**Six-axis collaborative arm with wrist camera and gripper**

**Who needs it and why**
- Small factories that inspect and sort turned parts beside their staff, without a fence.
- We build robots only. Dealers install and repair them, so a dealer must be able to exchange a joint on site with hand tools within an hour.
- 600 arms a year. Mid-priced: cost matters, but after safety and accuracy.

**Work**
- Payload 4 kg at the tool face, its centre up to 100 mm from the centre of that face.
- Reach 900 mm from the base's axis with the tool pointing down.
- Every joint turns at 150°/s or faster.
- Base and tool turn at least ±240°; the elbow folds at least ±135°.
- Repeatability ±0.1 mm.
- The gripper holds parts of up to 0.2 kg by stems of 11 to 14 mm.
- The camera looks along the tool and brings its own light.

**Safety**
- If power fails, the arm holds any pose and the gripper keeps its part.
- A trapped person can be freed without power.
- A push of 150 N at the tool face, in any direction, does no damage.

**Limits**
- At most 26 kg with gripper.
- The foot stays within a 200 mm circle.
- IP54, indoors.
- No cable along the outside of the arm; a short lead at the tool is acceptable.

**Must fit**
- Tool face to ISO 9409-1-50-4-M6.
- Tables with four M10 threads on a 148 mm circle, and two 6 mm pins on the same circle, midway between threads.
- Our control box: 48 V, 15 A without end, 27 A for 2 s. A typical cycle uses 220 W.
- 24 V at 1 A or more for the tool.

The designer's answer:

## What the stretched arm asks of each joint

**1. Load cases.** The worst pose is the arm straight out, with the load's centre 1.10 m from the shoulder axis. My mass budget outboard of J2 is 8.7 kg at 0.21 m (upper arm with two drives), 3.5 kg at 0.65 m (elbow, forearm, J4) and 3.9 kg at about 0.90 m (wrist and camera).

| Joint | Needed | Rated / peak |
|---|---|---|
| J1 | no gravity; about 12 kg m², with the motor's own share, reaches 150°/s in about 0.2 s at 140 N m | 140 / 190 N m |
| J2 | 43 (load) + 75 (arm) = about 118 N m | 140 / 190 N m |
| J3 | about 50 N m | 140 / 190 N m |
| J4 | about 12 N m | 34 / 54 N m |
| J5, J6 | less than J4 | 34 / 54 N m |

**2. Two joint sizes.** One size throughout would be simpler. But a large joint weighs about 2.7 kg more than a small one. Three of them at the wrist add 70 N m at J2, which then needs 188 N m against 140, and the arm passes 31 kg. J3 needs more than the small joint's 34 N m, so the split is three large and three small, of one layout.

## Reaching 900 mm and folding back

**3. Links side by side.** The upper arm is 429 mm and the forearm 411.5 mm between axes, and the wrist adds 106 mm. With the tool down, its face reaches 954 mm from the base's axis when the wrist is at shoulder height, and 941 mm with the fingertips on the table. An elbow with both links in one plane loses: at 155° of fold, waists of 43.5 and 34.8 mm radius would overlap for about 175 mm from the elbow. Stepping the forearm 129.7 mm sideways leaves 51 mm between the waists.

**4. Cast links.** Both are A356 tubes. The upper arm's wall is 3.3 mm in the middle and thickens toward the ends, which feed the casting. At 190 N m its waist sees 11 MPa (190,000 N mm / 17,500 mm³), so strength doesn't set the wall.

## Accuracy through a hollow joint

**5. Strain wave gears.** At 0.95 m, 0.1 mm is 0.006°. A planetary gear with one arc minute of play would already allow 0.28 mm. I buy strain wave units with their own crossed roller bearing, 110 and 80 mm across. The supplier must confirm their torque and tilting ratings against the table above.

**6. Ratio 101.** The large motor gives 1.75 N m × 101 × 0.8 = 141 N m, and 180°/s needs 3,030 rpm of its 3,100. A ratio of 51 would ask for a 3.4 N m motor. The small joints run at 225°/s.

**7. Two encoders a joint.** One magnetic ring sits on the motor shaft and one on the output's centre tube, so the drive also sees the gear's wind-up. One board between the rings reads both.

**8. Cables through the middle.** Centre tubes with 17 and 11 mm bores carry the 48 V wires, the bus and the camera's coax. Three wires a pole share the 15 A. The loose wires are tied on both sides of each joint and twist between the ties. Each section has plugs at both ends, so a joint comes off with its own section.

## Holding when the power fails

**9. A ratchet that may slip.** Springs lift two stop pins 2 mm into the path of a four-toothed ratchet on the motor shaft. A rigid catch loses: the large rotor alone holds about 5 J at full speed, and stopping it within 0.1 mm means 50 kN. So the pins drag a friction disc clamped between phenolic linings. It slips at 2 to 3 N m, or 202 to 303 N m at the joint, against the 118 N m to be held. J3 and the wrist have softer disc springs, or their seams would slip first. At J3, 303 N m would ask 664 N of the worst screw in the elbow-to-forearm seam, which grips with 600 N. In the wrist, springs twice as strong would slip at up to 121 N m and ask 531 N of a screw that grips with 345 N. So J3's brake slips at 137 to 206 N m and the wrist's at 40 to 61 N m, against 50 and 12 N m to be held; their stops take longer. Spare J3 joints are labelled, but one fitted as J2 would still hold the arm.

**10. Release.** A solenoid presses the pins clear through a lever. It holds with 8.4 N against 4.9 N of springs and weight. Without power, a thumb on the plunger's end does the same once the cap is off and the arm is supported.

## Seams that a dealer can open

**11. Radial screws under a rubber band.** Each seam is an aluminium ring, screwed to one side, whose collar holds the other side by radial screws. A large seam has 24 radial and 16 axial M4. At 600 N of grip each, the axial screws alone hold 16 × 600 × 0.0475 = 456 N m of twist. Two dowels key the three pieces. The elbow-to-forearm seam is slimmer, and J3's peak of 190 N m would ask 833 N of the worst of twelve radial M4. A slip there would cost the ±0.1 mm, so this seam has 24 as well, and the worst one bears 417 N. A stretched NBR band hides the screws, and its lip closes the 0.5 mm gap.

## Tool end

**12. Camera and gripper.** The camera looks parallel to J6, 78 mm off its axis, with a ring light round the lens. The bought gripper presses with 80 N. V-grooves in its fingers take stems of 10 to 16 mm and hold about 34 N by friction (four faces × 57 N × 0.15). Its own brake keeps it shut.

## Making 600 a year

- **Housings, links, elbow, base:** A356, gravity die cast, then machined and painted. Sand cores make the rooms in housings, links and elbow that a steel core couldn't leave. The elbow needs chills where its two pads meet, since metal there freezes last, under loaded threads.
- **Rings, shafts, flanges, adapter plates:** turned. Output flanges are 7075, shafts C45 with ground journals, rings 6061.
- **Brake plates, discs and linings:** laser-cut; pivots are reamed in line after bending.
- **Brake pins:** cold headed, since each arm takes 48 of three kinds.
- **Caps and camera shells:** moulded PC-ABS. Cap seals are silicone.
- **Bought:** reducers, frameless motors, encoder rings, bearings, solenoids, camera, gripper.

## Assembly and service

1. Bond the stator into its housing. Build up the motor shaft aside and guide it in.
2. Add the reducer and its eleven long screws.
3. Lay in the brake. Press on the ratchet while the shaft's front end is still open to stand on an anvil.
4. Fit the output flange with its tube, then encoder rings, solenoid and boards.
5. Screw a ring to each port. Join the arm from the base outward and stretch on the bands.
6. Fit the camera, tie and plug the cables under the open caps, then close them.
7. Fit tool flange and gripper; calibrate.

To exchange a joint, open its cap and its neighbours', unplug, roll back the bands and undo the radial screws. J1's far plug lies in the base, whose cover faces the table, so for J1 the arm must be unbolted first. J6's far plug lies behind the tool flange, so for J6 the gripper and that flange must come off first.

## Check against the brief

- **Payload 4 kg:** to be tested; the motors have the torque at every joint, but the reducers' ratings are still to be confirmed. The gripper's 0.9 kg counts toward it.
- **Reach 900 mm:** met, 941 mm with fingertips on the table.
- **Speed 150°/s:** met, 180 and 225°/s.
- **Travel:** met, ±270° at base and tool, ±155° at the elbow. At ±270° J6 twists its data pairs by 1,960° a metre, of the 2,000 that they bear. So thin a margin needs a life test; the ±240° asked for takes 1,740°.
- **Repeatability ±0.1 mm:** to be tested.
- **Stems 11 to 14 mm, 0.2 kg:** met, 10 to 16 mm and 34 N against 2 N. The gripper isn't meant for 4 kg parts.
- **Camera along the tool, with light:** met.
- **Holding without power:** met at rest, 202 N m against 118 at J2, 137 against 50 at J3 and 40 against 12 in the wrist; the gripper's brake keeps its part. J2 can first turn up to 0.9° before a tooth meets a pin, about 15 mm at the tool, and other joints add to that. The buyer must say whether that sag is allowed; if not, the ratchets need more teeth.
- **Freeing a person:** missed. It's possible, but too slow: someone must hold the arm up, and a cap must come off first. Each joint's brake needs a release that works from outside without tools, but not at a chance touch, which would let the arm fall. Its guard, its seal in the cap and its way to the plunger have to be worked out. The gripper's brake would keep a finger too, so it needs a hand release.
- **No fence:** open. Stretched out at 180°/s, the arm carries about 59 J (½ × 12 × 3.14²). So its drives must cap speed and force near people and stop on contact, which isn't in the model yet. The limits must still be measured to ISO/TS 15066, and they cost cycle time.
- **150 N push:** to be tested. Straight down at full stretch, with the load on, it asks about 270 N m of J2, more than the motor's 190, so the arm may give way. If motor or brake holds, the reducer takes it all, so its supplier must confirm 270 N m too.
- **Mass 26 kg:** not shown; 23.5 kg is an estimate, 2.5 kg under, and the first arm must be weighed.
- **Foot 200 mm:** met, 172 mm.
- **IP54:** to be tested.
- **Cables inside:** met; only the gripper's short lead is outside.
- **Tool face and table:** met. With two round pin holes in the base, the table's pins would have to stand exactly 148 mm apart, so one hole is a slot that points at the other, 0.6 mm longer than wide.
- **Control box, 220 W:** wired for 15 A; consumption to be tested. All motors at rated power would draw more than 46 A (2,220 W / 48 V, before losses), so the controller must plan its moves to stay within 15 A, or 27 A for 2 s.
- **24 V for the tool:** met, 1.5 A.
- **Joint exchange in an hour:** to be tested; 24 screws a large seam is the price of a slim joint. A large joint has two such seams; if the hour isn't kept, they need fewer, bigger screws.
- **Cost:** not costed.

Weak spots:
- The elbow-to-forearm seam and the wrist's seams need a shock test: a catch at speed can strike harder than the friction discs slip. The ratchets slip on their shafts only at 7 and 3 N m, or 707 and 303 N m at the joint, and these seams hold 274 and 79. The large seams need the test too, since in bending they hold 382 N m (24 × 600 × 0.053 / 2). What the rotors absorb must be worked out, and seams or slip rings changed to suit.
- There are no hard stops. The encoders don't count turns, so if the stored turn is in doubt the arm is homed by hand. A turn's error would overtwist the cables, so every joint but J3, whose travel is well under a turn, needs a turn counter or a stop before release.

To the buyer: the model that follows doesn't yet have the brake releases that work from outside, the gripper's hand release, the turn counters or stops, or the caps on speed and force near people, and we can't hand it over without them.

design.py (build123d, millimetres) builds the pieces and their assembly, and ends with product, the parts list, where each made piece names the folder of its shop programs. Its other words: bodies: what moves as one, the first standing still; joins: how the copies of a body hold; joints: a tree, each at 0 in the pose drawn; stops: copies that meet at the end of a range; couples: gears, screws, belts and cables; followers: pushed along until they touch; springs: their two ends; order: each copy with the way it comes from, and how far; show: about six seconds of the product at work; stands: false if it is held, hung or bolted down; mounted: what a wall, door or bench holds; hosted: borne by the machine named in part_of; part_of: the larger machine; yearly: how many are made in a year; spec: the ratings, loads, sizes and flows of such a product; drives: what moves each axis; tools: tool points with their payload; harnesses: wires and cables with their ends, holds and runs, cut to length. Part 1 of 4:

FILE: design.py
"""Six-axis collaborative arm of 900 mm reach and 4 kg payload, with wrist camera and gripper."""

import math
from collections import defaultdict
from functools import cache
from typing import NamedTuple

from build123d import *


# ---------------------------------------------------------------- axes
SHOULDER_HEIGHT = 145.2
SHOULDER_OFFSET = 146
UPPER_ARM = 429
ELBOW_OFFSET = 129.7
FOREARM = 411.5
WRIST_OFFSET = 106
TOOL_OFFSET = 113.2
POSE = {"J1": -32, "J2": -39, "J3": 137, "J4": 43, "J5": 84, "J6": 15}
TRAVEL = {"J1": 270, "J2": 180, "J3": 155, "J4": 180, "J5": 180, "J6": 270}
RATIO = 101  # 200 and 202 teeth, flexspline held

# ---------------------------------------------------------------- fits and screws; every screw and standoff has a locking patch
LEAD_IN = 0.5
SLIP = 0.03  # off a pilot's radius
CLOSE = 0.01  # off the radius of a pilot that centres the gear
TIGHT = 0.006  # on the radius of a seat for a bearing
PIN_TIGHT, CAM_TIGHT = 0.01, 0.015  # on the radius of a ground pin, and of the cam's ground seat
BOND = 0.04  # glue line
PITCH = {2: 0.4, 2.5: 0.45, 3: 0.5, 4: 0.7, 6: 1, 8: 1, 10: 0.75, 20: 1.5}  # fine from M8 on
CLEARANCE = {2.5: 2.9, 3: 3.4, 4: 4.5, 6: 6.6, 10: 11}
CAP_HEAD = {2.5: 4.5, 3: 5.5, 4: 7, 6: 10, 10: 16}
HEX_KEY = {2.5: 2, 3: 2.5, 4: 3, 6: 5, 10: 8}
SUNK_HEAD, SUNK = 2.24, 0.1  # ISO 10642: head across, x d, and how far it lies under the face
SNAP, SNAP_WIDTH, SNAP_GROOVE, SNAP_DEPTH = 1.2, 2, 1.3, 0.4  # snap rings: thickness and radial width; their grooves: width and depth
O_CORD, O_GROOVE_WIDTH, O_GROOVE_DEPTH = 1, 1.5, 0.75
FOAM, FOAM_GAP = 2, 1.3  # foam and O-rings are drawn free, into what squeezes them


# ---------------------------------------------------------------- joint modules
class Module:
    """Sizes of a joint module. Z is its axis, toward the cap; X is the axis of the side port."""

    def __init_subclass__(j):
        j.flange_front = j.ring - j.output
        j.flange_back = j.flange_front + j.flange
        j.collar = j.flange + COLLAR_OVER
        j.mouth = j.flange_front + j.collar + RUNNING_GAP
        j.collar_r = j.mouth_r - BAND
        j.band_r = j.collar_r - BAND_GRIP
        j.hub_front = j.flange_front - 4
        j.tube_front = j.hub_front - j.nose
        j.front_bearing = j.flange_back - 0.5 - BEARING_WIDTH
        j.rear_bearing = j.adapter_back - SEAL_WIDTH - 2 - BEARING_WIDTH
        j.adapter_front = j.rear_bearing - 3
        j.stator_front = j.adapter_back + 1
        j.stator_back = j.stator_front + j.stator_length
        j.deck = j.stator_back + 7.5
        j.radial_angles, j.axial_angles, j.output_angles = ([360 / count * (k + 0.5) for k in range(count)] for count in (j.radial_screws, j.ring_screws, OUTPUT_SCREWS))
        j.reducer_angles = REDUCER_HOLES[1:]  # a screw in every hole of the reducer's flange but the one over the cable pocket
        j.dowel_r, j.dowel_angles = j.flange_r - j.thread, (j.dowel_angle, j.dowel_angle + 180)
        j.seat_r = j.plate_bore_r + RING_SEAT
        j.port_face = Pos(j.port, 0, 0) * Rot(0, 90, 0)
        j.cable_notch = j.lead_slot[0] - 1.5
        j.guide_r = j.tube_r + 1.5
        j.head_r = j.pole_pairs * j.pole / math.pi - MASTER_LINE


BAND, BAND_GRIP, RUNNING_GAP, LIP_SQUEEZE = 1.5, 0.4, 0.5, 0.4
PILOT_DEPTH, DOWEL_D, DOWEL = 2, 3, 8
COLLAR_OVER, SEAM_DOWEL = 1.5, 4  # a collar's length past the flange in it; how far a ring's two dowels stand out of each of its faces
DOWEL_SLOT = 0.6  # how much longer than wide a dowel's slot is; the distance of two dowels scatters by 0.04 each way
OUTPUT_SCREWS, REDUCER_HOLES = 16, range(0, 360, 30)  # the hole patterns of the SHG-2SO units
RING_SEAT = 2  # width of the rim by which the open brake's ring plate lies on the preload plate
BEARING_WIDTH, SEAL_WIDTH, END_TURNS, LEAD_SLOT, TUBE_STEP = 7, 4, 3.5, 10, 0.25
TRACK_UNDER, TRACK_LEAD, TRACK_LEAD_ANGLE = 0.025, 0.6, 20  # the seal's track: off the journal's radius, and its lead-in
WAVE_GAP, WAVE_HEIGHT, WAVE_STRIP = 1, 1.4, 0.5
CORED_FLOOR, CAST_WALL = 11.5, 4.5
HOUSING_SLOPE, CAP_SLOPE = 29, 23.5
CAP_WALL, CAP_CROWN, CAP_NOTCH, CAP_FLOOR = 2.2, 1.5, 7.2, 2
WEDGE_SQUEEZE, WEDGE_TILT, WEDGE_LIP = 0.8, 0.3, 3  # on each face of the cap seal
MASTER_LINE = 1.8  # an encoder ring's master track runs this far outside the middle of its read head, the nonius track as far inside


class Large(Module):
    name, gear, bearing = "Large", 25, 6806
    rated, peak, speed = 140, 190, 180  # the motor's torques through a gear of 80% efficiency
    output, port = 78, 68  # from the crossing of the axes to the two mounting faces
    mouth_r, belly_r, top_r, port_r, blend = 58, 60, 58.6, 57.5, 14
    housing_rim, cap_rim, top, cap_edge = 32.5, 43.5, 78, 7  # rims: where their planes cut the axis
    post_r, post_angles, post = 51, (45, 135, 225, 315), 55
    ring, flange, flange_r, pilot_r = 8, 10, 53, 43
    thread, bolt_r, dowel_d, dowel_angle, radial_z = 4, 47.5, 4, 90, 5.5
    ring_screws, radial_screws = 16, 24
    ring_screw, radial_screw, output_screw, reducer_screw = 16, 10, 25, 40
    reducer_r, reducer_bolt_r, spline_rim_r, output_bolt_r = 55, 51, 42.5, 38.5  # seats and bolt circles of the unit SHG-25-2SO
    race_r, spline_r, spline_pilot_r = 44, 32, 46
    spline, race_front, race_back, reducer_back, adapter_back = 10, -52, -29, -26, -21
    front_o_ring, rear_o_ring = 67, 90
    journal_r, bearing_r, seal_r, tail_r, shaft_bore_r = 15, 21, 18.5, 14, 11.65
    tube_r, tube_bore_r, tube_press, nose, guide_screw = 10, 8.5, 0.03, 5, 26
    stator_r, stator_length, rotor_r = 44, 28, 26.5
    room_r, web_r, pocket = 55, 30, (48, 22, -16, 38)  # pocket: floor, half width, from, to
    disc_r, disc_bore_r, plate_r, plate_bore_r, lift_r, pin_r = 37, 18.5, 40, 32.5, 31, 23
    lining_bore_r, ratchet_slip = 29, 7  # the ratchet slips on its ring at 7 N m
    disc_spring = (30, 0.6, 1.45)  # bore radius, thickness, free height: 100 N on the flat of its curve, and the brake slips at 2 to 3 N m
    soft_spring = (30, 0.5, 1.38)  # J3's: 68 N, and the brake slips at 1.4 to 2 N m, before the elbow's seam does
    lever_y, pivot_x, solenoid_y = 28, -41, 44.5
    stack_r, stack_angles, encoder_r, board_r = 48, (30, 123, 260), 27.5, 53.5
    head, pole, pole_pairs = "iC-MU", 1.28, 64  # the encoders' read head, the width of pole that it reads, and the master track
    lead_slot, stacker = (40.5, -12), (-24, -31)
    bus_in, bus_out, motor_plug, brake_plug = (16, 24), (-30, 3), (20, -30), (-25, 28)


class Small(Module):
    name, gear, bearing = "Small", 17, 6804
    rated, peak, speed = 34, 54, 225
    output, port = 59, 47
    mouth_r, belly_r, top_r, port_r, blend = 42.5, 45, 44, 42, 6
    housing_rim, cap_rim, top, cap_edge = 21, 29, 56, 6
    post_r, post_angles, post = 37.3, (60, 180, 300), 40
    ring, flange, flange_r, pilot_r = 4, 7.5, 38, 29
    thread, bolt_r, dowel_d, dowel_angle, radial_z = 3, 34, 3, 60, 4.4
    ring_screws, radial_screws = 6, 12  # class 10.9 at 2.3 kN: each grips with 345 N, and the peak torque asks 240 N of the worst
    ring_screw, radial_screw, output_screw, reducer_screw = 10, 8, 16, 30
    reducer_r, reducer_bolt_r, spline_rim_r, output_bolt_r = 40, 37, 30, 27  # seats and bolt circles of the unit SHG-17-2SO
    race_r, spline_r, spline_pilot_r = 31.5, 21.5, 33.3
    spline, race_front, race_back, reducer_back, adapter_back = 6.5, -42.5, -23.5, -21, -17.5
    front_o_ring, rear_o_ring = 46, 65
    journal_r, bearing_r, seal_r, tail_r, shaft_bore_r = 10, 16, 13, 9, 7.4
    tube_r, tube_bore_r, tube_press, nose, guide_screw = 7, 5.5, 0.02, 2.5, 16.5
    stator_r, stator_length, rotor_r = 30, 18, 16.5
    room_r, web_r, pocket = 41, 21, (33, 16, -13, 24)
    disc_r, disc_bore_r, plate_r, plate_bore_r, lift_r, pin_r = 25.5, 11, 28.5, 22.5, 21.5, 15.5
    lining_bore_r, ratchet_slip = 19.5, 3
    disc_spring = (20, 0.2, 1.07)  # 27 N, and the brake slips at 0.4 to 0.6 N m, before the wrist's seams do
    lever_y, pivot_x, solenoid_y = 19, -29.5, 31
    stack_r, stack_angles, encoder_r, board_r = 35, (37, 135, 265), 17.25, 39.5
    head, pole, pole_pairs = "iC-MU150", 1.5, 32
    lead_slot, stacker = (27.8, -7), (-16, -27)
    bus_in, bus_out, motor_plug, brake_plug = (13, 15), (-22, 4), (17, -22), (-20, 16)


class ElbowSeam(Small):

    name = "Elbow"
    flange, pilot_r = 10.5, 27
    thread, ring_screws, bolt_r, radial_z, ring_screw, radial_screw = 4, 12, 33, 5.5, 12, 10
    radial_screws = 24  # each grips with 600 N, and J3's peak torque asks 417 N of the worst


# Brake, encoders and boards: heights above the housing's deck
BRAKE_STROKE = 3.5  # the stop pins stand 1.5 clear of the ratchet with the brake open, and 2 in its way with the brake shut
DISC, LINING, DISC_SPRING_GAP = 3, 0.8, 0.8
DISC_Z = -DISC_SPRING_GAP - LINING - DISC
DISC_SEAT = DISC_Z - LINING
LOBE_D, LOBE_INSET, LOBE_ANGLES = 10, 2, (90, 270)
PLATE = 2
LIFT_Z, RING_PLATE = 0.3, 3
RATCHET_Z, RATCHET, RATCHET_TEETH = 8.4, 3, 4
RATCHET_GAP, RING_STRIP, RING_WAVES, RING_SQUEEZE = 0.5, 0.2, 16, 0.08  # the tolerance ring between shaft and ratchet
PIN_D, PIN_LENGTH, PIN_RIM, PIN_HEAD = 3, 12, 0.8, 0.8
GUIDE_D, GUIDE_PLAY, GUIDE_ANGLES = 4, 0.6, (45, 135, 225, 315)  # the ring plate can tilt 13 degrees before it binds; its stroke allows 9
GUIDE_LENGTH = LIFT_Z + RING_PLATE + BRAKE_STROKE - DISC_Z
STOP_D, STOP_LENGTH, STOP_ANGLES = 5, 6.6, (0, 180)
SPRING_D, SPRING_WIRE, SPRING_FREE, SPRING_COILS = 5.6, 0.3, 10.5, 4  # the four give 2.3 N with the brake shut, 4.2 N with it open; what they lift weighs 0.7 N
SPRING_POCKET_D, SPRING_POCKET = 6, 1
SPRING_FITTED = LIFT_Z + SPRING_POCKET - DISC_Z - DISC
LEVER, LEVER_TOP, LEVER_TAB, TAB_TOP, LEVER_PLAY, NOSE_R, LEVER_KNEE = 2, 14, 8, 12, 0.3, 2, -16
PIVOT_Z, PIVOT_PLAY, EAR_WIDTH = 6.5, 0.05, 7
EAR_INSET = PIN_LENGTH - PLATE - LEVER - LEVER_PLAY
SOLENOID, SOLENOID_Z, SOLENOID_LENGTH, SOLENOID_FOOT, SOLENOID_SCREWS = (18, 16), 16.5, 22, 1.5, (-13.5, -18.5)
PLUNGER_D, PUSHER_D, POLE_CONE = 10, 3, 7.5
OVERTRAVEL = 0.5  # left in the solenoid when the ring plate is seated: it takes up the lever's flex and play
BOARD, LOWER_STANDOFF, UPPER_STANDOFF, STUD = 1.6, 16, 6, 6
ENCODER_BOARD_Z = PLATE + LOWER_STANDOFF
DRIVE_BOARD_Z = ENCODER_BOARD_Z + BOARD + UPPER_STANDOFF
READ_HEAD, AIR_GAP, ENCODER_DISC, ENCODER_HUB = 0.9, 0.4, 1, 4
SET_SCREW, SET_SCREW_Z, SET_SCREW_ANGLE = 2, 2.4, 240
READ_GAP = READ_HEAD + AIR_GAP
OUTPUT_RING_Z = ENCODER_BOARD_Z + BOARD + READ_GAP
CABLE_GUIDE_Z = DRIVE_BOARD_Z + BOARD

# Cable guide: heights above its board
BUSH, BUSH_PLAY, GUIDE_MOUTH, GUIDE_RIM = 1.5, 0.04, 3.8, 0.7
GUIDE_ARM, GUIDE_BOSS, GUIDE_BOSS_D = (4, 2.5), 6.6, 6.5
TIE_POST, TIE_POST_DEPTH, TIE_POST_FLARE, TIE_POST_OVER, TIE_Z, DRAFT = 9, 3.6, 1.5, 1.6, 5.8, 1
SHUT_OFF = 3  # lean of the faces along which the halves of a mould shut on each other
TIE_MOUNT, TIE_FOOT, TIE_SCREW_X = 3.7, 1.5, 7.5

# ---------------------------------------------------------------- base
BASE_HEIGHT = SHOULDER_HEIGHT - Large.output
FOOT_R, FOOT, FOOT_EDGE = 86, 11, 8
CONE_R, CONE_Z, CONE_FLARE = 76.5, 24, 100  # the cone flares a little toward its rim
BASE_BOLT_R, BOLT_SEAT, BOLT_SPOT = 74, 10, 22  # the seat lies under the foot's edge, so that the whole washer bears
SCALLOP_Z, SCALLOP_R, SCALLOP_BACK, SCALLOP_DRAFT = 11, 14, 61.5, 3
TABLE_BOLT, TABLE_WASHER = 25, 2
BASE_ROOM_R, BASE_ROOF_R, BASE_ROOF = 58, 55, 54
TIE_ANGLE = 292.5  # of the tie mount's screw, between two threads of the ring
COVER_R, COVER, COVER_BOLT_R, COVER_ANGLES, COVER_O_RING = 67.5, 3, 63, (25, 115, 205, 295), 118
EARTH_R, EARTH_ANGLE, EARTH_SPOT, EARTH_LUG, EARTH_WASHER = 45.5, 180, 0.6, 0.8, 0.5
GLAND_Z, GLAND_SEAT, GLAND_SPOT, LEAD_D = 30, 67, 34, 14

# ---------------------------------------------------------------- links: (radius, distance from the lower axis)
UPPER_ARM_WAIST = [(52.8, 112), (48.5, 142), (44.6, 180), (43.5, 214.5), (44.6, 249), (48.5, 287), (52.8, 317)]
FOREARM_WAIST = [(39.2, 120), (36.3, 160), (34.8, 210), (35.8, 260), (38.6, 308)]
UPPER_ARM_WALL, FOREARM_WALL, WALL_GROWTH = 3.3, 3.8, 0.015  # in the middle; it thickens toward the ends, which feed the casting
ELBOW_FACE, ELBOW_PORT = ELBOW_OFFSET - Large.output, 72
ELBOW_WALL, ELBOW_PAD = 4, 13
ELBOW_SECTIONS = [  # (x, z) in the throat, (x, z) on the back, half width
    ((Large.port_r, ELBOW_FACE), (-Large.port_r, ELBOW_FACE), Large.port_r),
    ((57.7, 49.8), (-53, 31), 56),
    ((58.6, 47.4), (-42, 10), 54),
    ((60, 45.4), (-27, -8), 51.5),
    ((62, 43.8), (-7, -23), 49),
    ((65, 42.7), (17, -34), 46),
    ((68.5, 42.2), (44, -40), 43.5),
    ((ELBOW_PORT, Small.port_r), (ELBOW_PORT, -Small.port_r), Small.port_r),
]

# ---------------------------------------------------------------- end module: Z from the tool face toward the wrist
END_TOP, END_R = TOOL_OFFSET - Small.output, 42
LIGHT_Z, END_BOTTOM, LIGHT_BORE_R = 10, 14.5, 39.8
LIGHT_PLAY, LIGHT_O_RING = 0.15, 80
PIPE, PIPE_R, PIPE_SLOT, PIPE_ANGLES = (3, 5), 27.9, 6, [22.5 + 45 * k for k in range(8)]  # light pipes of the status ring
END_BORE_R, END_ROOF, END_BOLT_R, FLANGE_FLOOR, LIGHT_WINDOW = 32, 44, 36, 11, 26
TOOL_BOLT_R, TOOL_RECESS_D, TOOL_RECESS, TOOL_DOWEL = 25, 31.5, 6, 6  # ISO 9409-1-50-4-M6
DIAGONALS = (45, 135, 225, 315)
SOCKET_Z, SOCKET_ANGLES, BUTTON_ANGLE, SPOT_R = 37, (-82, -124), 70, 41
TOOL_BOARD_R, TOOL_STACK_R, TOOL_STACK_ANGLES, TOOL_STANDOFF = 30.5, 26, (45, 180, 315), 12
LEAD_NOTCH_ANGLES, TOOL_GUIDE_ANGLE, FLANGE_DOWEL_ANGLE = (-90, -135, 90), 90, 34
TOOL_BOARD_Z = END_ROOF - TOOL_STANDOFF
THERMAL_PAD, THERMAL_PAD_SPOT = (15, 15, 13), (-13, 16)  # on the tool board's 24 V converter

# ---------------------------------------------------------------- camera: rows of (z, x from, x to, half width, corner)
CAMERA_X, CAMERA_SEAM, CAMERA_FRONT, SHELL_WALL = 78, 15, -57, 2.4
CAMERA_HOOD = [(CAMERA_SEAM, 50, 110, 30, 20), (38, 50.8, 105, 29.4, 19), (61, 52, 94, 28.6, 18)]
CAMERA_NOSE = [(CAMERA_SEAM - FOAM_GAP, 50, 110, 30, 20), (-20, 50.8, 107.6, 29, 19), (CAMERA_FRONT, 52, 103, 27.6, 17)]
HOOD_EDGE, NOSE_EDGE, BEZEL, BEZEL_STEP = 15, 3, 6, 0.4
SEAM_X = sum(CAMERA_HOOD[0][1:3]) / 2
GASKET_INSETS = (0.1, 2.7)
PANEL_X, PANEL_Y, PANEL_WIDTH, BUTTON_Z = 79, 27.2, 18, (26.2, 43)
FLUTE, FLUTE_R, FLUTE_Z = (56.8, 37), 12.4, 0
NECK_X, NECK_HALF, NECK_FOOT, NECK_TOP = (38.8, 58), 16, 16.5, 47
NECK_WAIST, NECK_BLEND = (44.7, 14.2), 9  # its sides blend into the end body and the hood
NECK_SEAL_X, GROMMET_X, GROMMET_D = (51.5, 56.5), 97.5, 7
SHELF, SHELF_END, SHELF_HALF, NECK_WAY_Z, NECK_BOLTS = 4, 103, 24.8, 24, (10, 38)
HOOD_BOSS, HOOD_POST, INSERT_D, INSERT = (96, 11), 15, 4, 6.5
CAMERA_POST_Y, CAMERA_POST, CAMERA_POST_D, NOSE_SPIGOT, LIGHT_STANDOFF = 20, 57, 8, 3, 8
CAMERA_CUBE, CAMERA_BOLT_Y, LENS_D, WINDOW_D, WINDOW, APERTURE_D = 29, 10.5, 16, 32, 1, 29

# ---------------------------------------------------------------- gripper
GRIPPER_TURN, COUPLING_R, COUPLING = -30, 33, 7
COUPLING_BOSS_R, COUPLING_BOSS, GRIPPER_SCREW_SEAT, GRIPPER_SCREW_ANGLES = 15, 12, 19, (90, 180)
GRIPPER_HEAD, GRIPPER_COVER, GRIPPER_FRONT = (58, 40, 46), (50, 5), -23
GRIPPER_GUIDE, GRIPPER_RIB, RIB_Z = (47, 38), (24, 44, 42), -56
FRONT_SCREWS, SIDE_SCREWS = [(x, z) for x in (15, -15) for z in (-12.5, -47.5)], ((6, -89), (0, -99))
WING_TOP, WING_SCREW = -38, (38, -7)
GRIPPER_LEAD, GRIPPER_SLEEVE, PLUG_EXIT = Pos(6, GRIPPER_FRONT, -15.5) * Rot(62, 0, 0), 14, (12, 12.5)
GRIPPER_END, JAW_STROKE, JAW_Y, JAW_TIP = -108, 8, 7, -127
JAW_FACE, JAW_SPARE = 2, 1.5  # each jaw can close this far past the stem
RACK_Z, RACK, PINION_R = GRIPPER_END + 12, 4, 4
GRIP_TURN, GRIP_SPARE = (math.floor(math.degrees(travel / PINION_R)) for travel in (JAW_STROKE, JAW_SPARE))
FINGER_TOP, FINGER_NECK, FINGER_TIP, FINGER_BACK = -111, -143, -183, 13
FINGER_SHANK, FINGER_WIDTH, FINGER_GAP = 24, 32, 2.5
FINGER_SCREWS = [(x, z) for x in (6.5, -6.5) for z in (-115.5, -123)]
FINGER_SLOT, FINGER_SLOT_X, FINGER_SLOT_Z, STEM_STOP_Z = (11, 4), 4.5, -134, -147
STEM_D, WORK_D, WORK, WORK_Z = 12, 88, 6, -258
VEE_ROOT = STEM_D / 2 * math.sqrt(2)

# ---------------------------------------------------------------- plugs and their nets, from pin 1 on
BUS_PINS = {port: [*["+48V"] * 3, *["GND"] * 3, *(f"{port}_{line}" for line in pairs), "ENABLE"]
            for port, pairs in (("IN", ("RXP", "RXN", "TXP", "TXN")), ("OUT", ("TXP", "TXN", "RXP", "RXN")))}
WRIST_PINS = ["WRIST_48V"] * 3  # they follow on the large boards' outlet, behind a fuse
DIGITAL_PINS = ["+24V", "DI_0", "DI_1", "DI_2", "DO_0", "DO_1", "DO_2", "GND"]
ANALOGUE_PINS = ["AUX_24V", "AI", "GND"]
CAMERA_PINS = ["AUX_24V", "LIGHT", "GND", "KEY_1", "KEY_2", "KEY_3", "KEY_4", "GND"]
MOTOR_PINS = {Large: "WVU", Small: "WWVVUU"}
TOOL_PLUGS = {"J1": (-18, 0), "J2": (7, -15), "J3": (-7, -17), "J4": (18, 2), "J5": (9, 17)}
LIGHT_PLUG_X, VIDEO_PLUG, VIDEO_JOINT_Z = 17, (-8, -16), 14.5

STANDOFFS = (UPPER_STANDOFF, LIGHT_STANDOFF, TOOL_STANDOFF, HOOD_POST, LOWER_STANDOFF, Small.post, Large.post)


# ================================================================ features
class Holes(NamedTuple):
    """A set of like holes. Each place has its Z out of the metal; depth is that of the thread or the full diameter."""

    name: str
    places: list
    d: float
    depth: float
    tapped: bool = False
    reamed: bool = False
    through: bool = False
    sink: float = 0  # diameter of a countersink
    counter: tuple = ()  # diameter and depth of a counterbore or spot face
    slot: float = 0  # a milled slot is so much longer than wide, along its place's X

    @property
    def drill_d(self):
        return self.d - PITCH[self.d] if self.tapped else self.d - 0.2 if self.reamed else self.d

    @property
    def drill_depth(self):
        return self.depth + (0 if self.through else 1.5 * PITCH[self.d] + 0.1 if self.tapped else 0.6 if self.reamed else 0)


FLIP = Rot(180, 0, 0)
ON_FLOOR = (Align.CENTER, Align.CENTER, Align.MIN)


def polar(r, angle):
    return r * math.cos(math.radians(angle)), r * math.sin(math.radians(angle))


def axial(r, angles, z, down=False):
    return [Pos(*polar(r, a), z) * (FLIP if down else Location()) for a in angles]


def radial(r, angles, z):
    return [Rot(0, 0, a) * Pos(r, 0, z) * Rot(0, 90, 0) for a in angles]


def broken(corners):
    """The points of an outline of (r, z) corners, where (r, z, c) is chamfered by c."""
    points = []
    for k, (r, z, *c) in enumerate(corners):
        here = Vector(r, z)
        beside = (corners[k - 1], corners[(k + 1) % len(corners)])
        points += [tuple(here + (Vector(*p[:2]) - here).normalized() * c[0])[:2] for p in beside] if c else [(r, z)]
    return points


def turned(corners):
    with BuildPart() as part:
        with BuildSketch(Plane.XZ):
            Polygon(*broken(corners), align=None)
        revolve(axis=Axis.Z)
    return part.part


def sleeve(bore_r, r, z0, z1):
    return turned([(bore_r, z0), (r, z0), (r, z1), (bore_r, z1)])


def block(x0, x1, y0, y1, z0, z1):
    return Solid.make_box(x1 - x0, y1 - y0, z1 - z0, Plane((x0, y0, z0)))


def slot_room(h):
    with BuildPart() as part:
        with BuildSketch():
            SlotCenterToCenter(h.slot, h.d)
        extrude(amount=-h.depth)
    return part.part


def drill(*sets):
    """Cuts sets of holes into the part that is being built."""
    for h in sets:
        r, pilot = h.d / 2, h.drill_d / 2
        mouth = [(h.sink / 2 + 0.2, 0.2), (r, r - h.sink / 2)] if h.sink else [(r, 0)]
        if h.counter:
            mouth = [(h.counter[0] / 2, 0), (h.counter[0] / 2, -h.counter[1]), (r, -h.counter[1])]
        foot = [(pilot, -h.depth), (pilot, -h.drill_depth)] if h.drill_depth > h.depth else []
        point = 0 if h.through else pilot * math.tan(math.radians(31))
        cutter = slot_room(h) if h.slot else turned([(0, mouth[0][1]), *mouth, (r, -h.depth), *foot, (0, -h.drill_depth - point)])
        add([place * cutter for place in h.places], mode=Mode.SUBTRACT)


def above(z, slope):
    """All that lies behind a plane which cuts the axis at z and rises toward the port."""
    return Pos(0, 0, z) * Rot(0, -slope, 0) * block(-150, 150, -100, 100, 0, 150)


def in_line(first, second):
    """Two places, turned so that the X of each lies along the line between them."""
    return [Plane(p.position, x_dir=first.position - second.position, z_dir=p.z_axis.direction).location for p in (first, second)]


def seam_dowel_slots(j, places):
    """Pilot or collar centres a ring, so its two dowels stand in radial slots: they take the torque, and their distance is free."""
    return Holes("dowel slots", in_line(*places), j.dowel_d, SEAM_DOWEL + 0.3, slot=DOWEL_SLOT)


def hole_and_slot(pair):
    """Of two dowels that alone locate a piece, one goes into a reamed hole and the other into a slot that points at it."""
    return pair._replace(places=pair.places[:1]), pair._replace(places=in_line(*pair.places)[1:], slot=DOWEL_SLOT)


def port_holes(j, face):
    """The screw threads and the dowel slots of a face that takes a port ring."""
    return [
        Holes("port threads", [face * p for p in axial(j.bolt_r, j.axial_angles, 0)], j.thread, j.ring_screw - j.ring + 1.5 * PITCH[j.thread] + 0.3, tapped=True),
        seam_dowel_slots(j, [face * p for p in axial(j.dowel_r, j.dowel_angles, 0)]),
    ]


def port_recess(j, face):
    return face * turned([(0, -PILOT_DEPTH), (j.pilot_r, -PILOT_DEPTH), (j.pilot_r, -LEAD_IN), (j.pilot_r + LEAD_IN, 0), (0, 0)])


def spigot_holes(j, z):
    depth = j.radial_screw - (j.collar_r - j.flange_r) + 1.5 * PITCH[j.thread] + 0.3
    return Holes("radial threads", radial(j.flange_r, j.radial_angles, z), j.thread, depth, tapped=True)


def o_ring_groove(bore, z0):
    r = (bore + O_CORD) / 2
    return sleeve(r - O_GROOVE_WIDTH / 2, r + O_GROOVE_WIDTH / 2, z0, z0 + O_GROOVE_DEPTH)


def snap_groove(r, z):
    """For a ring whose front face lies at z, on a shaft or in a bore of radius r."""
    return sleeve(r - SNAP_DEPTH, r + SNAP_DEPTH, z + (SNAP - SNAP_GROOVE) / 2, z + (SNAP + SNAP_GROOVE) / 2)


def dowel_holes(name, places):
    return Holes(name, places, DOWEL_D, DOWEL / 2 + 0.2, reamed=True)


def tapered(*levels):
    """A block through rectangles, each (x from, x to, y from, y to, z)."""
    with BuildPart() as part:
        for x0, x1, y0, y1, z in levels:
            with BuildSketch(Plane((x0, y0, z))):
                Rectangle(x1 - x0, y1 - y0, align=Align.MIN)
        loft(ruled=True)
    return part.part


# ================================================================ housings, caps and seams
def barrel(j, past=0):
    """The crowned barrel of a housing, carried on past its mouth."""
    front, back = j.mouth - past, j.top - CAP_CROWN - j.cap_edge
    crown = lambda z, r, at: j.belly_r - (j.belly_r - r) * (z / at) ** 2
    with BuildPart() as part:
        with BuildSketch(Plane.XZ):
            with BuildLine():
                side = ThreePointArc((crown(front, j.mouth_r, j.mouth), front), (j.belly_r, 0), (crown(back + past, j.top_r, back), back + past))
                Polyline(side @ 1, (0, back + past), (0, front), side @ 0)
            make_face()
        revolve(axis=Axis.Z)
    return part.part.rotate(Axis.Z, 180)


@cache
def housing_skin(j):
    """Barrel and side port, blended, before their ends are cut."""
    with BuildPart() as part:
        add(barrel(j, past=20))
        with BuildSketch(Plane.YZ.rotated((90, 0, 0))):
            Circle(j.port_r)
        extrude(amount=j.port + 18)
        fillet(part.edges().filter_by(GeomType.BSPLINE), j.blend)
    return part.part


def housing_rooms(j, stock=0):
    """What is taken from the skin: ends, bores, cable pocket and cored rooms, less the stock on machined faces."""
    mouth, deck = j.mouth - stock, j.deck + stock
    bores = turned([(0, -120), (100, -120), (100, mouth), (j.reducer_r - stock, mouth), (j.reducer_r - stock, j.adapter_back - stock),
                    (j.stator_r - stock, j.adapter_back - stock), (j.stator_r - stock, j.stator_back - stock), (j.web_r - stock, j.stator_back - stock),
                    (j.web_r - stock, deck), (j.room_r - stock, deck), (j.room_r - stock, 120), (0, 120)])
    rear = above(j.housing_rim, HOUSING_SLOPE) - sleeve(0, j.room_r, -20, deck)
    floor, half, z0, z1 = j.pocket
    with BuildPart() as pocket:
        with BuildSketch(Plane.YZ.offset(floor)):
            with Locations((0, (z0 + z1) / 2)):
                RectangleRounded(2 * half, z1 - z0, 8)
        extrude(amount=40)
        add(j.port_face * sleeve(0, j.pilot_r - 2.5, -30, 10) - sleeve(0, j.room_r + 3.3, -70, 70))
        add(j.port_face * sleeve(0, j.port_r - CAST_WALL, -j.port, -3 * j.thread - 1) - sleeve(0, j.belly_r - 0.5, -70, 70))
    width, step = j.reducer_r - 0.3 - j.stator_r - 3.2, j.reducer_angles.step
    r = j.reducer_r - 0.3 - width / 2
    inset = math.degrees((j.thread + 0.6 + width / 2) / r)
    with BuildPart() as cored:  # in the wall round the stator, between the reducer's screws
        with BuildSketch(Plane.XY.offset(j.adapter_back - stock - 1)):
            for angle in j.reducer_angles[:-1]:
                SlotArc(Edge.make_circle(r, start_angle=angle + inset, end_angle=angle + step - inset), width)
        extrude(amount=j.deck - CORED_FLOOR - j.adapter_back + stock + 1)
        fillet(cored.edges().group_by(Axis.Z)[-1], 2)
        add(sleeve(j.reducer_r - stock, 70, -70, j.adapter_back), mode=Mode.SUBTRACT)
    return [bores, rear, block(j.port + stock, 120, -100, 100, -110, 110), pocket.part, cored.part]


def housing_holes(j):
    reducer_depth = j.reducer_screw - (j.adapter_back - j.race_front) + 1.5 * PITCH[j.thread] + 0.1
    return [
        Holes("reducer threads", axial(j.reducer_bolt_r, j.reducer_angles, j.adapter_back, down=True), j.thread, reducer_depth, tapped=True),
        Holes("post threads", axial(j.post_r, j.post_angles, j.deck) + axial(j.stack_r, j.stack_angles, j.deck), 3, STUD + 0.8, tapped=True),
        Holes("solenoid threads", [Pos(x, j.solenoid_y, j.deck) for x in SOLENOID_SCREWS], 2.5, 5.3, tapped=True),
        *port_holes(j, j.port_face),
    ]


def housing(j):
    with BuildPart() as part:
        add(housing_skin(j))
        for room in housing_rooms(j):
            add(room, mode=Mode.SUBTRACT)
        for r, z in ((j.reducer_r, j.mouth), (j.stator_r, j.adapter_back)):
            add(turned([(0, z), (r + LEAD_IN, z), (r, z + LEAD_IN), (0, z + LEAD_IN)]), mode=Mode.SUBTRACT)
        add(sleeve(0, j.disc_r + 0.2, j.deck + DISC_SEAT, j.deck), mode=Mode.SUBTRACT)
        add([place * sleeve(0, LOBE_D / 2, DISC_SEAT, 0) for place in axial(j.disc_r - LOBE_INSET, LOBE_ANGLES, j.deck)], mode=Mode.SUBTRACT)  # they hold the linings
        add(port_recess(j, j.port_face), mode=Mode.SUBTRACT)
        with BuildSketch(Plane.XY.offset(j.stator_back - 1)):  # way out for the motor's leads
            SlotCenterPoint((j.lead_slot[0] + 3.5, j.lead_slot[1]), (j.lead_slot[0] + 1, j.lead_slot[1]), LEAD_SLOT)
        extrude(amount=j.deck - j.stator_back + 1, mode=Mode.SUBTRACT)
        drill(*housing_holes(j))
    return part.part


def cap_dome(j, wall=0):
    low, side = j.cap_rim - j.belly_r * math.tan(math.radians(CAP_SLOPE)) - 2, j.top - CAP_CROWN
    with BuildPart() as part:
        with BuildSketch(Plane.XZ) as section:
            with BuildLine():
                crown = TangentArc((0, j.top - wall), (j.top_r - 0.2 - wall, side - wall), tangent=(1, 0))
                Polyline(crown @ 1, (j.belly_r - wall, low - wall), (0, low - wall), crown @ 0)
            make_face()
            fillet(section.vertices().sort_by_distance((j.top_r, side, 0))[0], j.cap_edge - wall)
        revolve(axis=Axis.Z)
    return part.part


def cap_notches(j, width, z):
    with BuildPart() as part:
        with BuildSketch(Plane.XY.offset(z)):
            with PolarLocations(j.post_r + 8, len(j.post_angles), j.post_angles[0]):
                SlotCenterToCenter(16, width)
        extrude(amount=12, taper=-2)
    return part.part


def cap_room(j):
    return cap_dome(j, CAP_WALL) - cap_notches(j, CAP_NOTCH + 3.6, j.deck + j.post)


def cap(j):
    seat = j.deck + j.post + CAP_FLOOR
    with BuildPart() as part:
        add(cap_dome(j))
        add(above(j.cap_rim, CAP_SLOPE), mode=Mode.INTERSECT)
        add(cap_room(j), mode=Mode.SUBTRACT)
        add(cap_notches(j, CAP_NOTCH, seat), mode=Mode.SUBTRACT)
        drill(Holes("screw holes", axial(j.post_r, j.post_angles, seat), CLEARANCE[3], CAP_FLOOR, through=True))
    return part.part


def cap_seal(j):
    """The light wedge between the rims of housing and cap, drawn free: they squeeze it by 12 to 27%. Its lip stands inside the cap."""
    lip = (cap_dome(j, CAP_WALL + 0.1) & above(j.cap_rim, CAP_SLOPE)) - above(j.cap_rim + WEDGE_LIP, CAP_SLOPE) - block(j.room_r / 3, 80, -80, 80, 0, 90)
    with BuildPart() as part:
        add(barrel(j, past=20))
        add(above(j.housing_rim - WEDGE_SQUEEZE, HOUSING_SLOPE + WEDGE_TILT), mode=Mode.INTERSECT)
        add(above(j.cap_rim + WEDGE_SQUEEZE, CAP_SLOPE - WEDGE_TILT), mode=Mode.SUBTRACT)
        add(lip)
        Cylinder(j.room_r + 0.2, 200, mode=Mode.SUBTRACT)
    return part.part


def port_ring_outline(j):
    top = j.ring + j.collar
    return [(j.pilot_r - 4, -1.5), (j.pilot_r - SLIP, -1.5, 0.3), (j.pilot_r - SLIP, 0), (j.mouth_r, 0, LEAD_IN), (j.mouth_r, j.ring), (j.collar_r, j.ring),
            (j.collar_r, top), (j.flange_r, top, LEAD_IN), (j.flange_r, j.ring), (j.pilot_r - 4, j.ring, LEAD_IN)]


def port_ring_holes(j):
    sink = round(SUNK_HEAD * j.thread + 2 * SUNK, 1)
    return [
        Holes("screw holes", axial(j.bolt_r, j.axial_angles, j.ring), CLEARANCE[j.thread], j.ring, through=True, sink=sink),
        Holes("dowel holes", axial(j.dowel_r, j.dowel_angles, j.ring), j.dowel_d, j.ring, reamed=True, through=True),
        Holes("radial holes", radial(j.collar_r, j.radial_angles, j.ring + j.radial_z), CLEARANCE[j.thread], j.collar_r - j.flange_r + 0.3, through=True, sink=sink),
    ]


def port_ring(j):
    """Screwed onto a port; its collar takes an output flange or the end of a link, and two dowels through it key all three together."""
    with BuildPart() as part:
        add(turned(port_ring_outline(j)))
        drill(*port_ring_holes(j))
    return part.part


def seam_band(j):
    """Drawn free. Stretched over the collar it lies flush and hides the screws, and its greased lip lands well inside the face beyond the gap."""
    r, tip = j.band_r + BAND, j.collar + RUNNING_GAP + LIP_SQUEEZE
    return turned([(j.band_r, 0), (r, 0, 0.3), (r, j.collar + 0.2), (j.band_r + 0.9, j.collar + 0.3), (j.band_r + 0.5, tip), (j.band_r + 0.1, tip), (j.band_r, j.collar)])


# ================================================================ drive train
def output_flange_outline(j):
    """The pilot for the circular spline, the sliding seat of the front bearing and the tube's seat are turned in one chucking."""
    hub_r, nose_r, floor, pilot = j.bearing_r + 4, j.tube_r + 3, j.front_bearing - WAVE_GAP, j.flange_back + PILOT_DEPTH
    return [(j.tube_r - TUBE_STEP, j.tube_front), (nose_r, j.tube_front, LEAD_IN), (nose_r, j.hub_front), (hub_r, j.hub_front, LEAD_IN), (hub_r, j.flange_front),
            (j.flange_r - SLIP, j.flange_front, LEAD_IN), (j.flange_r - SLIP, j.flange_back, 0.3), (j.spline_pilot_r, j.flange_back), (j.spline_pilot_r, pilot, 0.3),
            (j.spline_rim_r, pilot, 0.3), (j.spline_rim_r, j.flange_back), (j.bearing_r + CLOSE, j.flange_back, LEAD_IN), (j.bearing_r + CLOSE, floor), (j.tube_r - TUBE_STEP, floor)]


def output_flange_holes(j):
    head = (CAP_HEAD[j.thread] + 1, j.thread + 0.4)
    return [Holes("screw holes", axial(j.output_bolt_r, j.output_angles, j.flange_front, down=True), CLEARANCE[j.thread], j.flange, through=True, counter=head),
            seam_dowel_slots(j, axial(j.dowel_r, j.dowel_angles, j.flange_front, down=True)), spigot_holes(j, j.flange_front + j.radial_z)]


def output_flange(j):
    with BuildPart() as part:
        add(turned(output_flange_outline(j)))
        add(o_ring_groove(j.front_o_ring, j.flange_back - O_GROOVE_DEPTH), mode=Mode.SUBTRACT)
        drill(*output_flange_holes(j))
    return part.part


def centre_tube_outline(j):
    """Pressed into the output flange; its rear end carries the output's encoder ring and runs in the cable guide."""
    seat, ring, end = j.tube_r - TUBE_STEP, j.deck + OUTPUT_RING_Z, j.deck + CABLE_GUIDE_Z + BUSH - 0.2
    return [(j.tube_bore_r, j.tube_front, 0.6), (seat + j.tube_press, j.tube_front, 0.3), (seat + j.tube_press, j.front_bearing - WAVE_GAP), (j.tube_r, j.front_bearing - WAVE_GAP),
            (j.tube_r, ring), (seat - CLOSE, ring), (seat - CLOSE, ring + ENCODER_HUB), (seat - BUSH_PLAY, ring + ENCODER_HUB + LEAD_IN), (seat - BUSH_PLAY, end, 0.3), (j.tube_bore_r, end, 0.2)]


def motor_shaft_outline(j):
    journal, track, collar, cam_back = j.journal_r + TIGHT, j.journal_r - TRACK_UNDER, j.journal_r + 1.5, j.flange_back + j.spline
    groove, rotor, end = j.rear_bearing + BEARING_WIDTH + SNAP / 2, j.stator_front + END_TURNS, j.deck + ENCODER_BOARD_Z - READ_GAP
    return [(j.shaft_bore_r, j.front_bearing), (journal, j.front_bearing, LEAD_IN), (journal, cam_back), (collar, cam_back), (collar, j.rear_bearing),
            (journal, j.rear_bearing), (journal, groove), (track, groove), (track, rotor - TRACK_LEAD / math.tan(math.radians(TRACK_LEAD_ANGLE))), (track - TRACK_LEAD, rotor),
            (j.tail_r - SLIP, rotor), (j.tail_r - SLIP, end, 0.3), (j.shaft_bore_r, end)]


def shaft_ring_seats(j):
    """Radius and z of the snap rings behind the rear bearing, and before and behind the ratchet."""
    return [(j.journal_r, j.rear_bearing + BEARING_WIDTH), (j.tail_r, j.deck + RATCHET_Z - SNAP), (j.tail_r, j.deck + RATCHET_Z + RATCHET)]


def motor_shaft(j):
    with BuildPart() as part:
        add(turned(motor_shaft_outline(j)))
        add(sleeve(j.journal_r - 1, j.journal_r + CAM_TIGHT, j.front_bearing + BEARING_WIDTH, j.flange_back + j.spline))
        add([snap_groove(*seat) for seat in shaft_ring_seats(j)], mode=Mode.SUBTRACT)
    return part.part


def adapter_plate_outline(j):
    hub_r, web, shoulder = j.bearing_r + 3, j.adapter_back - SEAL_WIDTH, j.rear_bearing + BEARING_WIDTH
    return [(j.bearing_r - TIGHT, j.adapter_front, LEAD_IN), (hub_r, j.adapter_front, LEAD_IN), (hub_r, j.reducer_back), (j.reducer_r - SLIP, j.reducer_back),
            (j.reducer_r - SLIP, j.adapter_back, LEAD_IN), (j.seal_r, j.adapter_back, LEAD_IN), (j.seal_r, web), (j.bearing_r - 1.5, web),
            (j.bearing_r - 1.5, shoulder), (j.bearing_r - TIGHT, shoulder)]


def bore_ring_seat(j):
    """Radius and z of the snap ring before the rear bearing, which takes the wave generator's thrust."""
    return j.bearing_r, j.rear_bearing - SNAP


def adapter_plate_holes(j):
    return [Holes("screw holes", axial(j.reducer_bolt_r, j.reducer_angles, j.reducer_back, down=True), CLEARANCE[j.thread], j.adapter_back - j.reducer_back, through=True)]


def adapter_plate(j):
    with BuildPart() as part:
        add(turned(adapter_plate_outline(j)))
        add([o_ring_groove(j.rear_o_ring, j.reducer_back), snap_groove(*bore_ring_seat(j))], mode=Mode.SUBTRACT)
        drill(*adapter_plate_holes(j))
    return part.part


def bolted(corners, r, angles, d):
    """A bought ring with a circle of holes through it."""
    with BuildPart() as part:
        add(turned(corners))
        with Locations(*[polar(r, a) for a in angles]):
            Cylinder(d / 2, 200, mode=Mode.SUBTRACT)
    return part.part

def flexspline(j):
    inner, outer, back = j.spline_r - 0.9, j.spline_r - 0.1, j.reducer_back
    return bolted([(inner, j.flange_back + 1), (outer, j.flange_back + 1), (outer, back - 1.3), (j.race_r + 0.5, back - 1.3), (j.race_r + 0.5, j.race_back),
                   (j.reducer_r - CLOSE, j.race_back), (j.reducer_r - CLOSE, back), (j.race_r + 0.5, back), (j.race_r + 0.5, back - 0.5), (inner, back - 0.5)],
                  j.reducer_bolt_r, REDUCER_HOLES, CLEARANCE[j.thread])


def circular_spline(j):
    rim, back = j.spline_rim_r - CLOSE, j.flange_back + j.spline
    return bolted([(j.spline_r, j.flange_back), (rim, j.flange_back, 0.3), (rim, back, 0.3), (j.spline_r, back)], j.output_bolt_r, j.output_angles, CLEARANCE[j.thread])


def wave_generator(j):
    hub, front, back = j.journal_r + 1.5, j.flange_back + 1, j.flange_back + j.spline
    return turned([(j.journal_r, front - 1.5), (hub, front - 1.5), (hub, front), (j.spline_r - 0.95, front, 0.3), (j.spline_r - 0.95, back, 0.3), (j.journal_r, back)])


def output_bearing_outer(j):
    r = j.reducer_r - CLOSE
    return bolted([(j.race_r + 0.03, j.race_front), (r, j.race_front), (r, j.race_back, LEAD_IN), (j.race_r + 0.03, j.race_back)], j.reducer_bolt_r, REDUCER_HOLES, CLEARANCE[j.thread])


def output_bearing_inner(j):
    """Its lip centres the circular spline, and that the output flange."""
    front, back = j.flange_back + j.spline, j.race_back - 1
    return bolted([(j.spline_r + 1, front), (j.spline_rim_r, front), (j.spline_rim_r, j.race_front), (j.race_r, j.race_front), (j.race_r, back), (j.spline_r + 1, back)],
                  j.output_bolt_r, j.output_angles, j.thread)


def stator(j):
    """Laminated core with twelve wound teeth, its end turns potted."""
    with BuildPart() as part:
        add(turned([(j.rotor_r + 0.5, j.stator_front, 1), (j.stator_r - BOND, j.stator_front, 1), (j.stator_r - BOND, j.stator_back, 0.3), (j.rotor_r + 0.5, j.stator_back, 1)]))
        with PolarLocations(j.rotor_r, 12):
            Box(1.3 * (j.stator_r - j.rotor_r), 1.5, 100, mode=Mode.SUBTRACT)
    return part.part


def rotor(j):
    """Steel ring with ten magnets."""
    with BuildPart() as part:
        add(sleeve(j.tail_r, j.rotor_r, j.stator_front + END_TURNS, j.stator_back - END_TURNS))
        with PolarLocations(j.rotor_r, 10):
            Box(5, 1.5, 100, mode=Mode.SUBTRACT)
    return part.part


def wave_washer(j):
    """Three waves, drawn into the flange and the bearing that they preload."""
    r, middle, rise = j.bearing_r - 0.2, (WAVE_GAP - WAVE_STRIP) / 2, (WAVE_HEIGHT - WAVE_STRIP) / 2
    with BuildPart() as part:
        with BuildSketch(Plane.XZ):
            with BuildLine():
                low, high = [Bezier([(x * j.bearing_r, middle + z * rise + lift) for x, z in ((-1, -1), (-1 / 3, 5), (1 / 3, -5), (1, 1))]) for lift in (0, WAVE_STRIP)]
                add([low, high])
                Line(low @ 0, high @ 0)
                Line(low @ 1, high @ 1)
            make_face()
        extrude(amount=j.bearing_r, both=True)
        add(sleeve(r - 3, r, -2, 3), mode=Mode.INTERSECT)
    return part.part


def encoder_ring(j, bore_r):
    """A magnetised disc at z = 0, on a hub with a set screw."""
    hub_r = bore_r + SET_SCREW
    with BuildPart() as part:
        add(turned([(bore_r, 0), (j.encoder_r, 0), (j.encoder_r, ENCODER_DISC), (hub_r, ENCODER_DISC), (hub_r, ENCODER_HUB), (bore_r, ENCODER_HUB)]))
        drill(Holes("thread", radial(hub_r, [0], SET_SCREW_Z), SET_SCREW, SET_SCREW + 1, tapped=True, through=True))
    return part.part


def motor_encoder_ring(j):
    return encoder_ring(j, j.tail_r)


def output_encoder_ring(j):
    return encoder_ring(j, j.tube_r - TUBE_STEP)


# ================================================================ brake
def friction_disc_holes(j):
    return [Holes("pin holes", axial(j.pin_r, GUIDE_ANGLES, DISC), GUIDE_D, DISC, reamed=True, through=True)]


def friction_disc(j):
    with BuildPart() as part:
        add(sleeve(j.disc_bore_r, j.disc_r, 0, DISC))
        drill(*friction_disc_holes(j))
    return part.part


def friction_lining(j):
    """One on each face of the friction disc; its two lobes keep it still in the housing."""
    with BuildPart() as part:
        with BuildSketch():
            Circle(j.disc_r)
            with Locations(*[polar(j.disc_r - LOBE_INSET, a) for a in LOBE_ANGLES]):
                Circle(LOBE_D / 2 - 0.15)
            Circle(j.lining_bore_r, mode=Mode.SUBTRACT)
        extrude(amount=LINING)
    return part.part


def disc_spring(j, size=None):
    """Drawn free, into the lining and the preload plate that flatten it."""
    bore_r, t, free = size or j.disc_spring
    low = (DISC_SPRING_GAP - free) / 2
    return turned([(bore_r, low), (j.disc_r - 0.5, low + free - t), (j.disc_r - 0.5, low + free), (bore_r, low + t)])


def ring_plate_holes(j):
    return [Holes("guide holes", axial(j.pin_r, GUIDE_ANGLES, 0, down=True), GUIDE_D + GUIDE_PLAY, RING_PLATE, through=True, counter=(SPRING_POCKET_D, SPRING_POCKET)),
            Holes("stop pin holes", axial(j.pin_r, STOP_ANGLES, 0, down=True), STOP_D, RING_PLATE, reamed=True, through=True)]


def ring_plate(j):
    """With the brake open its rim lies flat on the preload plate, however far a braking has carried it round."""
    with BuildPart() as part:
        add(sleeve(j.disc_bore_r, j.lift_r, 0, RING_PLATE))
        add(sleeve(j.lift_r, j.seat_r, PLATE - LIFT_Z, RING_PLATE))
        drill(*ring_plate_holes(j))
    return part.part


def ratchet(j):
    root, tip = j.pin_r - STOP_D / 2 - 0.7, j.pin_r + STOP_D / 2
    with BuildPart() as part:
        with BuildSketch() as outline:
            Circle(root)
            with PolarLocations(0, RATCHET_TEETH, 45):
                Polygon((root - 2, -3.5), (tip, -2), (tip, 2), (root - 2, 3.5), align=None)
            fillet([v for v in outline.vertices() if abs(v.Y) > 0.1], 0.8)
            Circle(j.tail_r + RATCHET_GAP, mode=Mode.SUBTRACT)
        extrude(amount=RATCHET)
    return part.part


def tolerance_ring(j):
    """Drawn free, its waves into the ratchet. It gives way under the blow of a catch at speed, until the friction disc has come up to speed."""
    r = j.tail_r - SLIP - CLOSE
    with BuildPart() as part:
        with BuildSketch():
            Circle(r + RING_STRIP)
            with PolarLocations(j.tail_r + RATCHET_GAP + RING_SQUEEZE - 1.5, RING_WAVES, 180 / RING_WAVES):
                Circle(1.5)
            Circle(r, mode=Mode.SUBTRACT)
            with Locations((r, 0)):
                Rectangle(2, 0.8, mode=Mode.SUBTRACT)
        extrude(amount=RATCHET)
    return part.part


def sheet_bend(x0, x1, y, z, t, toward):
    """A quarter bend along X about (y, z), inside radius t, in the quadrant (sign of y, sign of z)."""
    with BuildPart() as part:
        with BuildSketch(Plane.YZ.offset(x0)):
            with Locations((y, z)):
                Circle(2 * t)
                Circle(t, mode=Mode.SUBTRACT)
            with Locations((y + 2 * t * toward[0], z + 2 * t * toward[1])):
                Rectangle(4 * t, 4 * t, mode=Mode.INTERSECT)
        extrude(amount=x1 - x0)
    return part.part


def pivot_places(j, y):
    return [Pos(j.pivot_x, side * y, PIVOT_Z) * Rot(-90 * side, 0, 0) for side in (1, -1)]


def preload_plate_face(j):
    """The flat of the plate: ring, three lugs and the tongue between the ears."""
    tongue = j.lever_y - EAR_INSET - 2 * PLATE
    with BuildSketch() as face:
        Circle(j.plate_r)
        for angle in j.stack_angles:
            SlotCenterPoint(polar(j.stack_r - 5, angle), polar(j.stack_r, angle), 8)
        with Locations((j.pivot_x + EAR_WIDTH / 2 + 1.5, 0)):
            Rectangle(20, 2 * tongue + 18, align=(Align.MAX, Align.CENTER), mode=Mode.SUBTRACT)
            Rectangle(6, 2 * tongue - 2, align=(Align.MAX, Align.CENTER))
        with Locations((j.pivot_x, 0)):
            Rectangle(EAR_WIDTH, 2 * tongue)
        Circle(j.plate_bore_r, mode=Mode.SUBTRACT)
        with Locations((j.lead_slot[0] + 3.5, j.lead_slot[1])):
            Circle(LEAD_SLOT / 2, mode=Mode.SUBTRACT)
        with Locations(*[polar(j.stack_r, a) for a in j.stack_angles]):
            Circle(CLEARANCE[3] / 2, mode=Mode.SUBTRACT)
    return face.sketch


def preload_plate_holes(j):
    return [Holes("pivot holes", pivot_places(j, j.lever_y - EAR_INSET), PIN_D, PLATE, reamed=True, through=True)]


def preload_plate(j):
    x0, x1, ear = j.pivot_x - EAR_WIDTH / 2, j.pivot_x + EAR_WIDTH / 2, j.lever_y - EAR_INSET
    with BuildPart() as part:
        extrude(preload_plate_face(j), PLATE)
        for side in (1, -1):
            add(sheet_bend(x0, x1, side * (ear - 2 * PLATE), 2 * PLATE, PLATE, (side, -1)))
            add(block(x0, x1, *sorted((side * ear, side * (ear - PLATE))), 2 * PLATE, PIVOT_Z + EAR_WIDTH / 2))
        drill(*preload_plate_holes(j))
    return part.part


def lever_bridge(j):
    """From and to, in x: the bridge is as wide as the ratchet allows, to carry the far nose's share in torsion."""
    return j.pivot_x - EAR_WIDTH / 2, -j.pin_r - STOP_D / 2 - 2


def lever_arm_face(j, tab):
    """One arm of the U-lever, as (x, height): pivot eye, nose, and the roots of its bends."""
    (x0, x1), half, nose = lever_bridge(j), LEVER_TAB / 2, LIFT_Z + RING_PLATE
    root, tab_root, eye, belly = LEVER_TOP - 2 * LEVER, TAB_TOP - 2 * LEVER, PIVOT_Z - EAR_WIDTH / 2, nose + 2.3
    with BuildSketch() as face:
        Polygon((x0, eye), (x0 + EAR_WIDTH, eye), (x1, belly), (LEVER_KNEE, belly), (-half, nose + 0.9), (half, nose + 0.9),
                (half, tab_root - 0.5), (-half - 1, tab_root - 0.5), (LEVER_KNEE, root - 0.5), (x0, root - 0.5), align=None)
        fillet(face.vertices().group_by(Axis.Y)[0], 1.5)
        with Locations((0, nose + NOSE_R)):
            Circle(NOSE_R)
        with Locations((x0, root)):
            Rectangle(x1 - x0, 1, align=(Align.MIN, Align.MAX))
        if tab:
            with Locations((0, tab_root)):
                Rectangle(LEVER_TAB, 1, align=(Align.CENTER, Align.MAX))
    return face.sketch


def brake_lever_holes(j):
    return [Holes("pivot holes", pivot_places(j, j.lever_y + LEVER), PIN_D + PIVOT_PLAY, LEVER, reamed=True, through=True)]


def brake_lever(j):
    (x0, x1), root, outer = lever_bridge(j), LEVER_TOP - 2 * LEVER, j.lever_y + LEVER
    with BuildPart() as part:
        add(block(x0, x1, LEVER - j.lever_y, j.lever_y - LEVER, LEVER_TOP - LEVER, LEVER_TOP))
        for side in (1, -1):
            add(sheet_bend(x0, x1, side * (j.lever_y - LEVER), root, LEVER, (side, 1)))
            extrude(Plane.XZ.offset(-side * j.lever_y) * lever_arm_face(j, tab=side > 0), LEVER, dir=(0, side, 0))
        add(sheet_bend(-LEVER_TAB / 2, LEVER_TAB / 2, outer + LEVER, TAB_TOP - 2 * LEVER, LEVER, (-1, 1)))
        add(block(-LEVER_TAB / 2, LEVER_TAB / 2, outer + LEVER, j.solenoid_y + 3, TAB_TOP - LEVER, TAB_TOP))
        drill(*brake_lever_holes(j))
    return part.part


def pin_outline(d, length, stock=0):
    r, head = d / 2 + PIN_TIGHT + stock, d / 2 + PIN_RIM
    return [(0, -length), (r, -length, 0.2 + stock), (r, 0), (head, 0), (head, PIN_HEAD, 0.2), (0, PIN_HEAD)]


def make_brake_pin():
    """The lever's pivot, pressed in until its tip is flush."""
    return turned(pin_outline(PIN_D, PIN_LENGTH))


def make_guide_pin():
    return turned(pin_outline(GUIDE_D, GUIDE_LENGTH))


def make_stop_pin():
    return turned(pin_outline(STOP_D, STOP_LENGTH))


def make_brake_spring():
    return sleeve(SPRING_D / 2 - SPRING_WIRE, SPRING_D / 2, 0, SPRING_FITTED)


def plunger_core(play=0, gap=0):
    """Pusher, conical pole face and core, as (radius, z)."""
    pusher, core, pole = PUSHER_D / 2 + play, PLUNGER_D / 2 + play, SOLENOID_Z + 5 - gap
    return [(pusher, pole), (core, pole + POLE_CONE), (core, SOLENOID_Z + SOLENOID_LENGTH)]


def make_solenoid():
    x, y = (size / 2 for size in SOLENOID)
    with BuildPart() as part:
        add(block(-x, x, -y, y, SOLENOID_Z, SOLENOID_Z + SOLENOID_LENGTH))
        add(block(-x - SOLENOID_FOOT, -x, -3.2, 3.2, 0, SOLENOID_Z + 8))
        add(block(SOLENOID_SCREWS[1] - 3, -x, -3.2, 3.2, 0, SOLENOID_FOOT))
        bore = plunger_core(0.04, OVERTRAVEL)
        add(turned([(0, TAB_TOP), (bore[0][0], TAB_TOP), *bore, (0, bore[-1][1])]), mode=Mode.SUBTRACT)
        with Locations(*[(screw, 0) for screw in SOLENOID_SCREWS]):
            Cylinder(CLEARANCE[2.5] / 2, 10, mode=Mode.SUBTRACT)
    return part.part


def make_solenoid_plunger():
    """With the cap off and the arm held up, a thumb on its end frees the brake."""
    top = SOLENOID_Z + SOLENOID_LENGTH + OVERTRAVEL
    return turned([(0, TAB_TOP), (PUSHER_D / 2, TAB_TOP, 1), *plunger_core(), (PLUNGER_D / 2, top, 0.3), (0, top)])
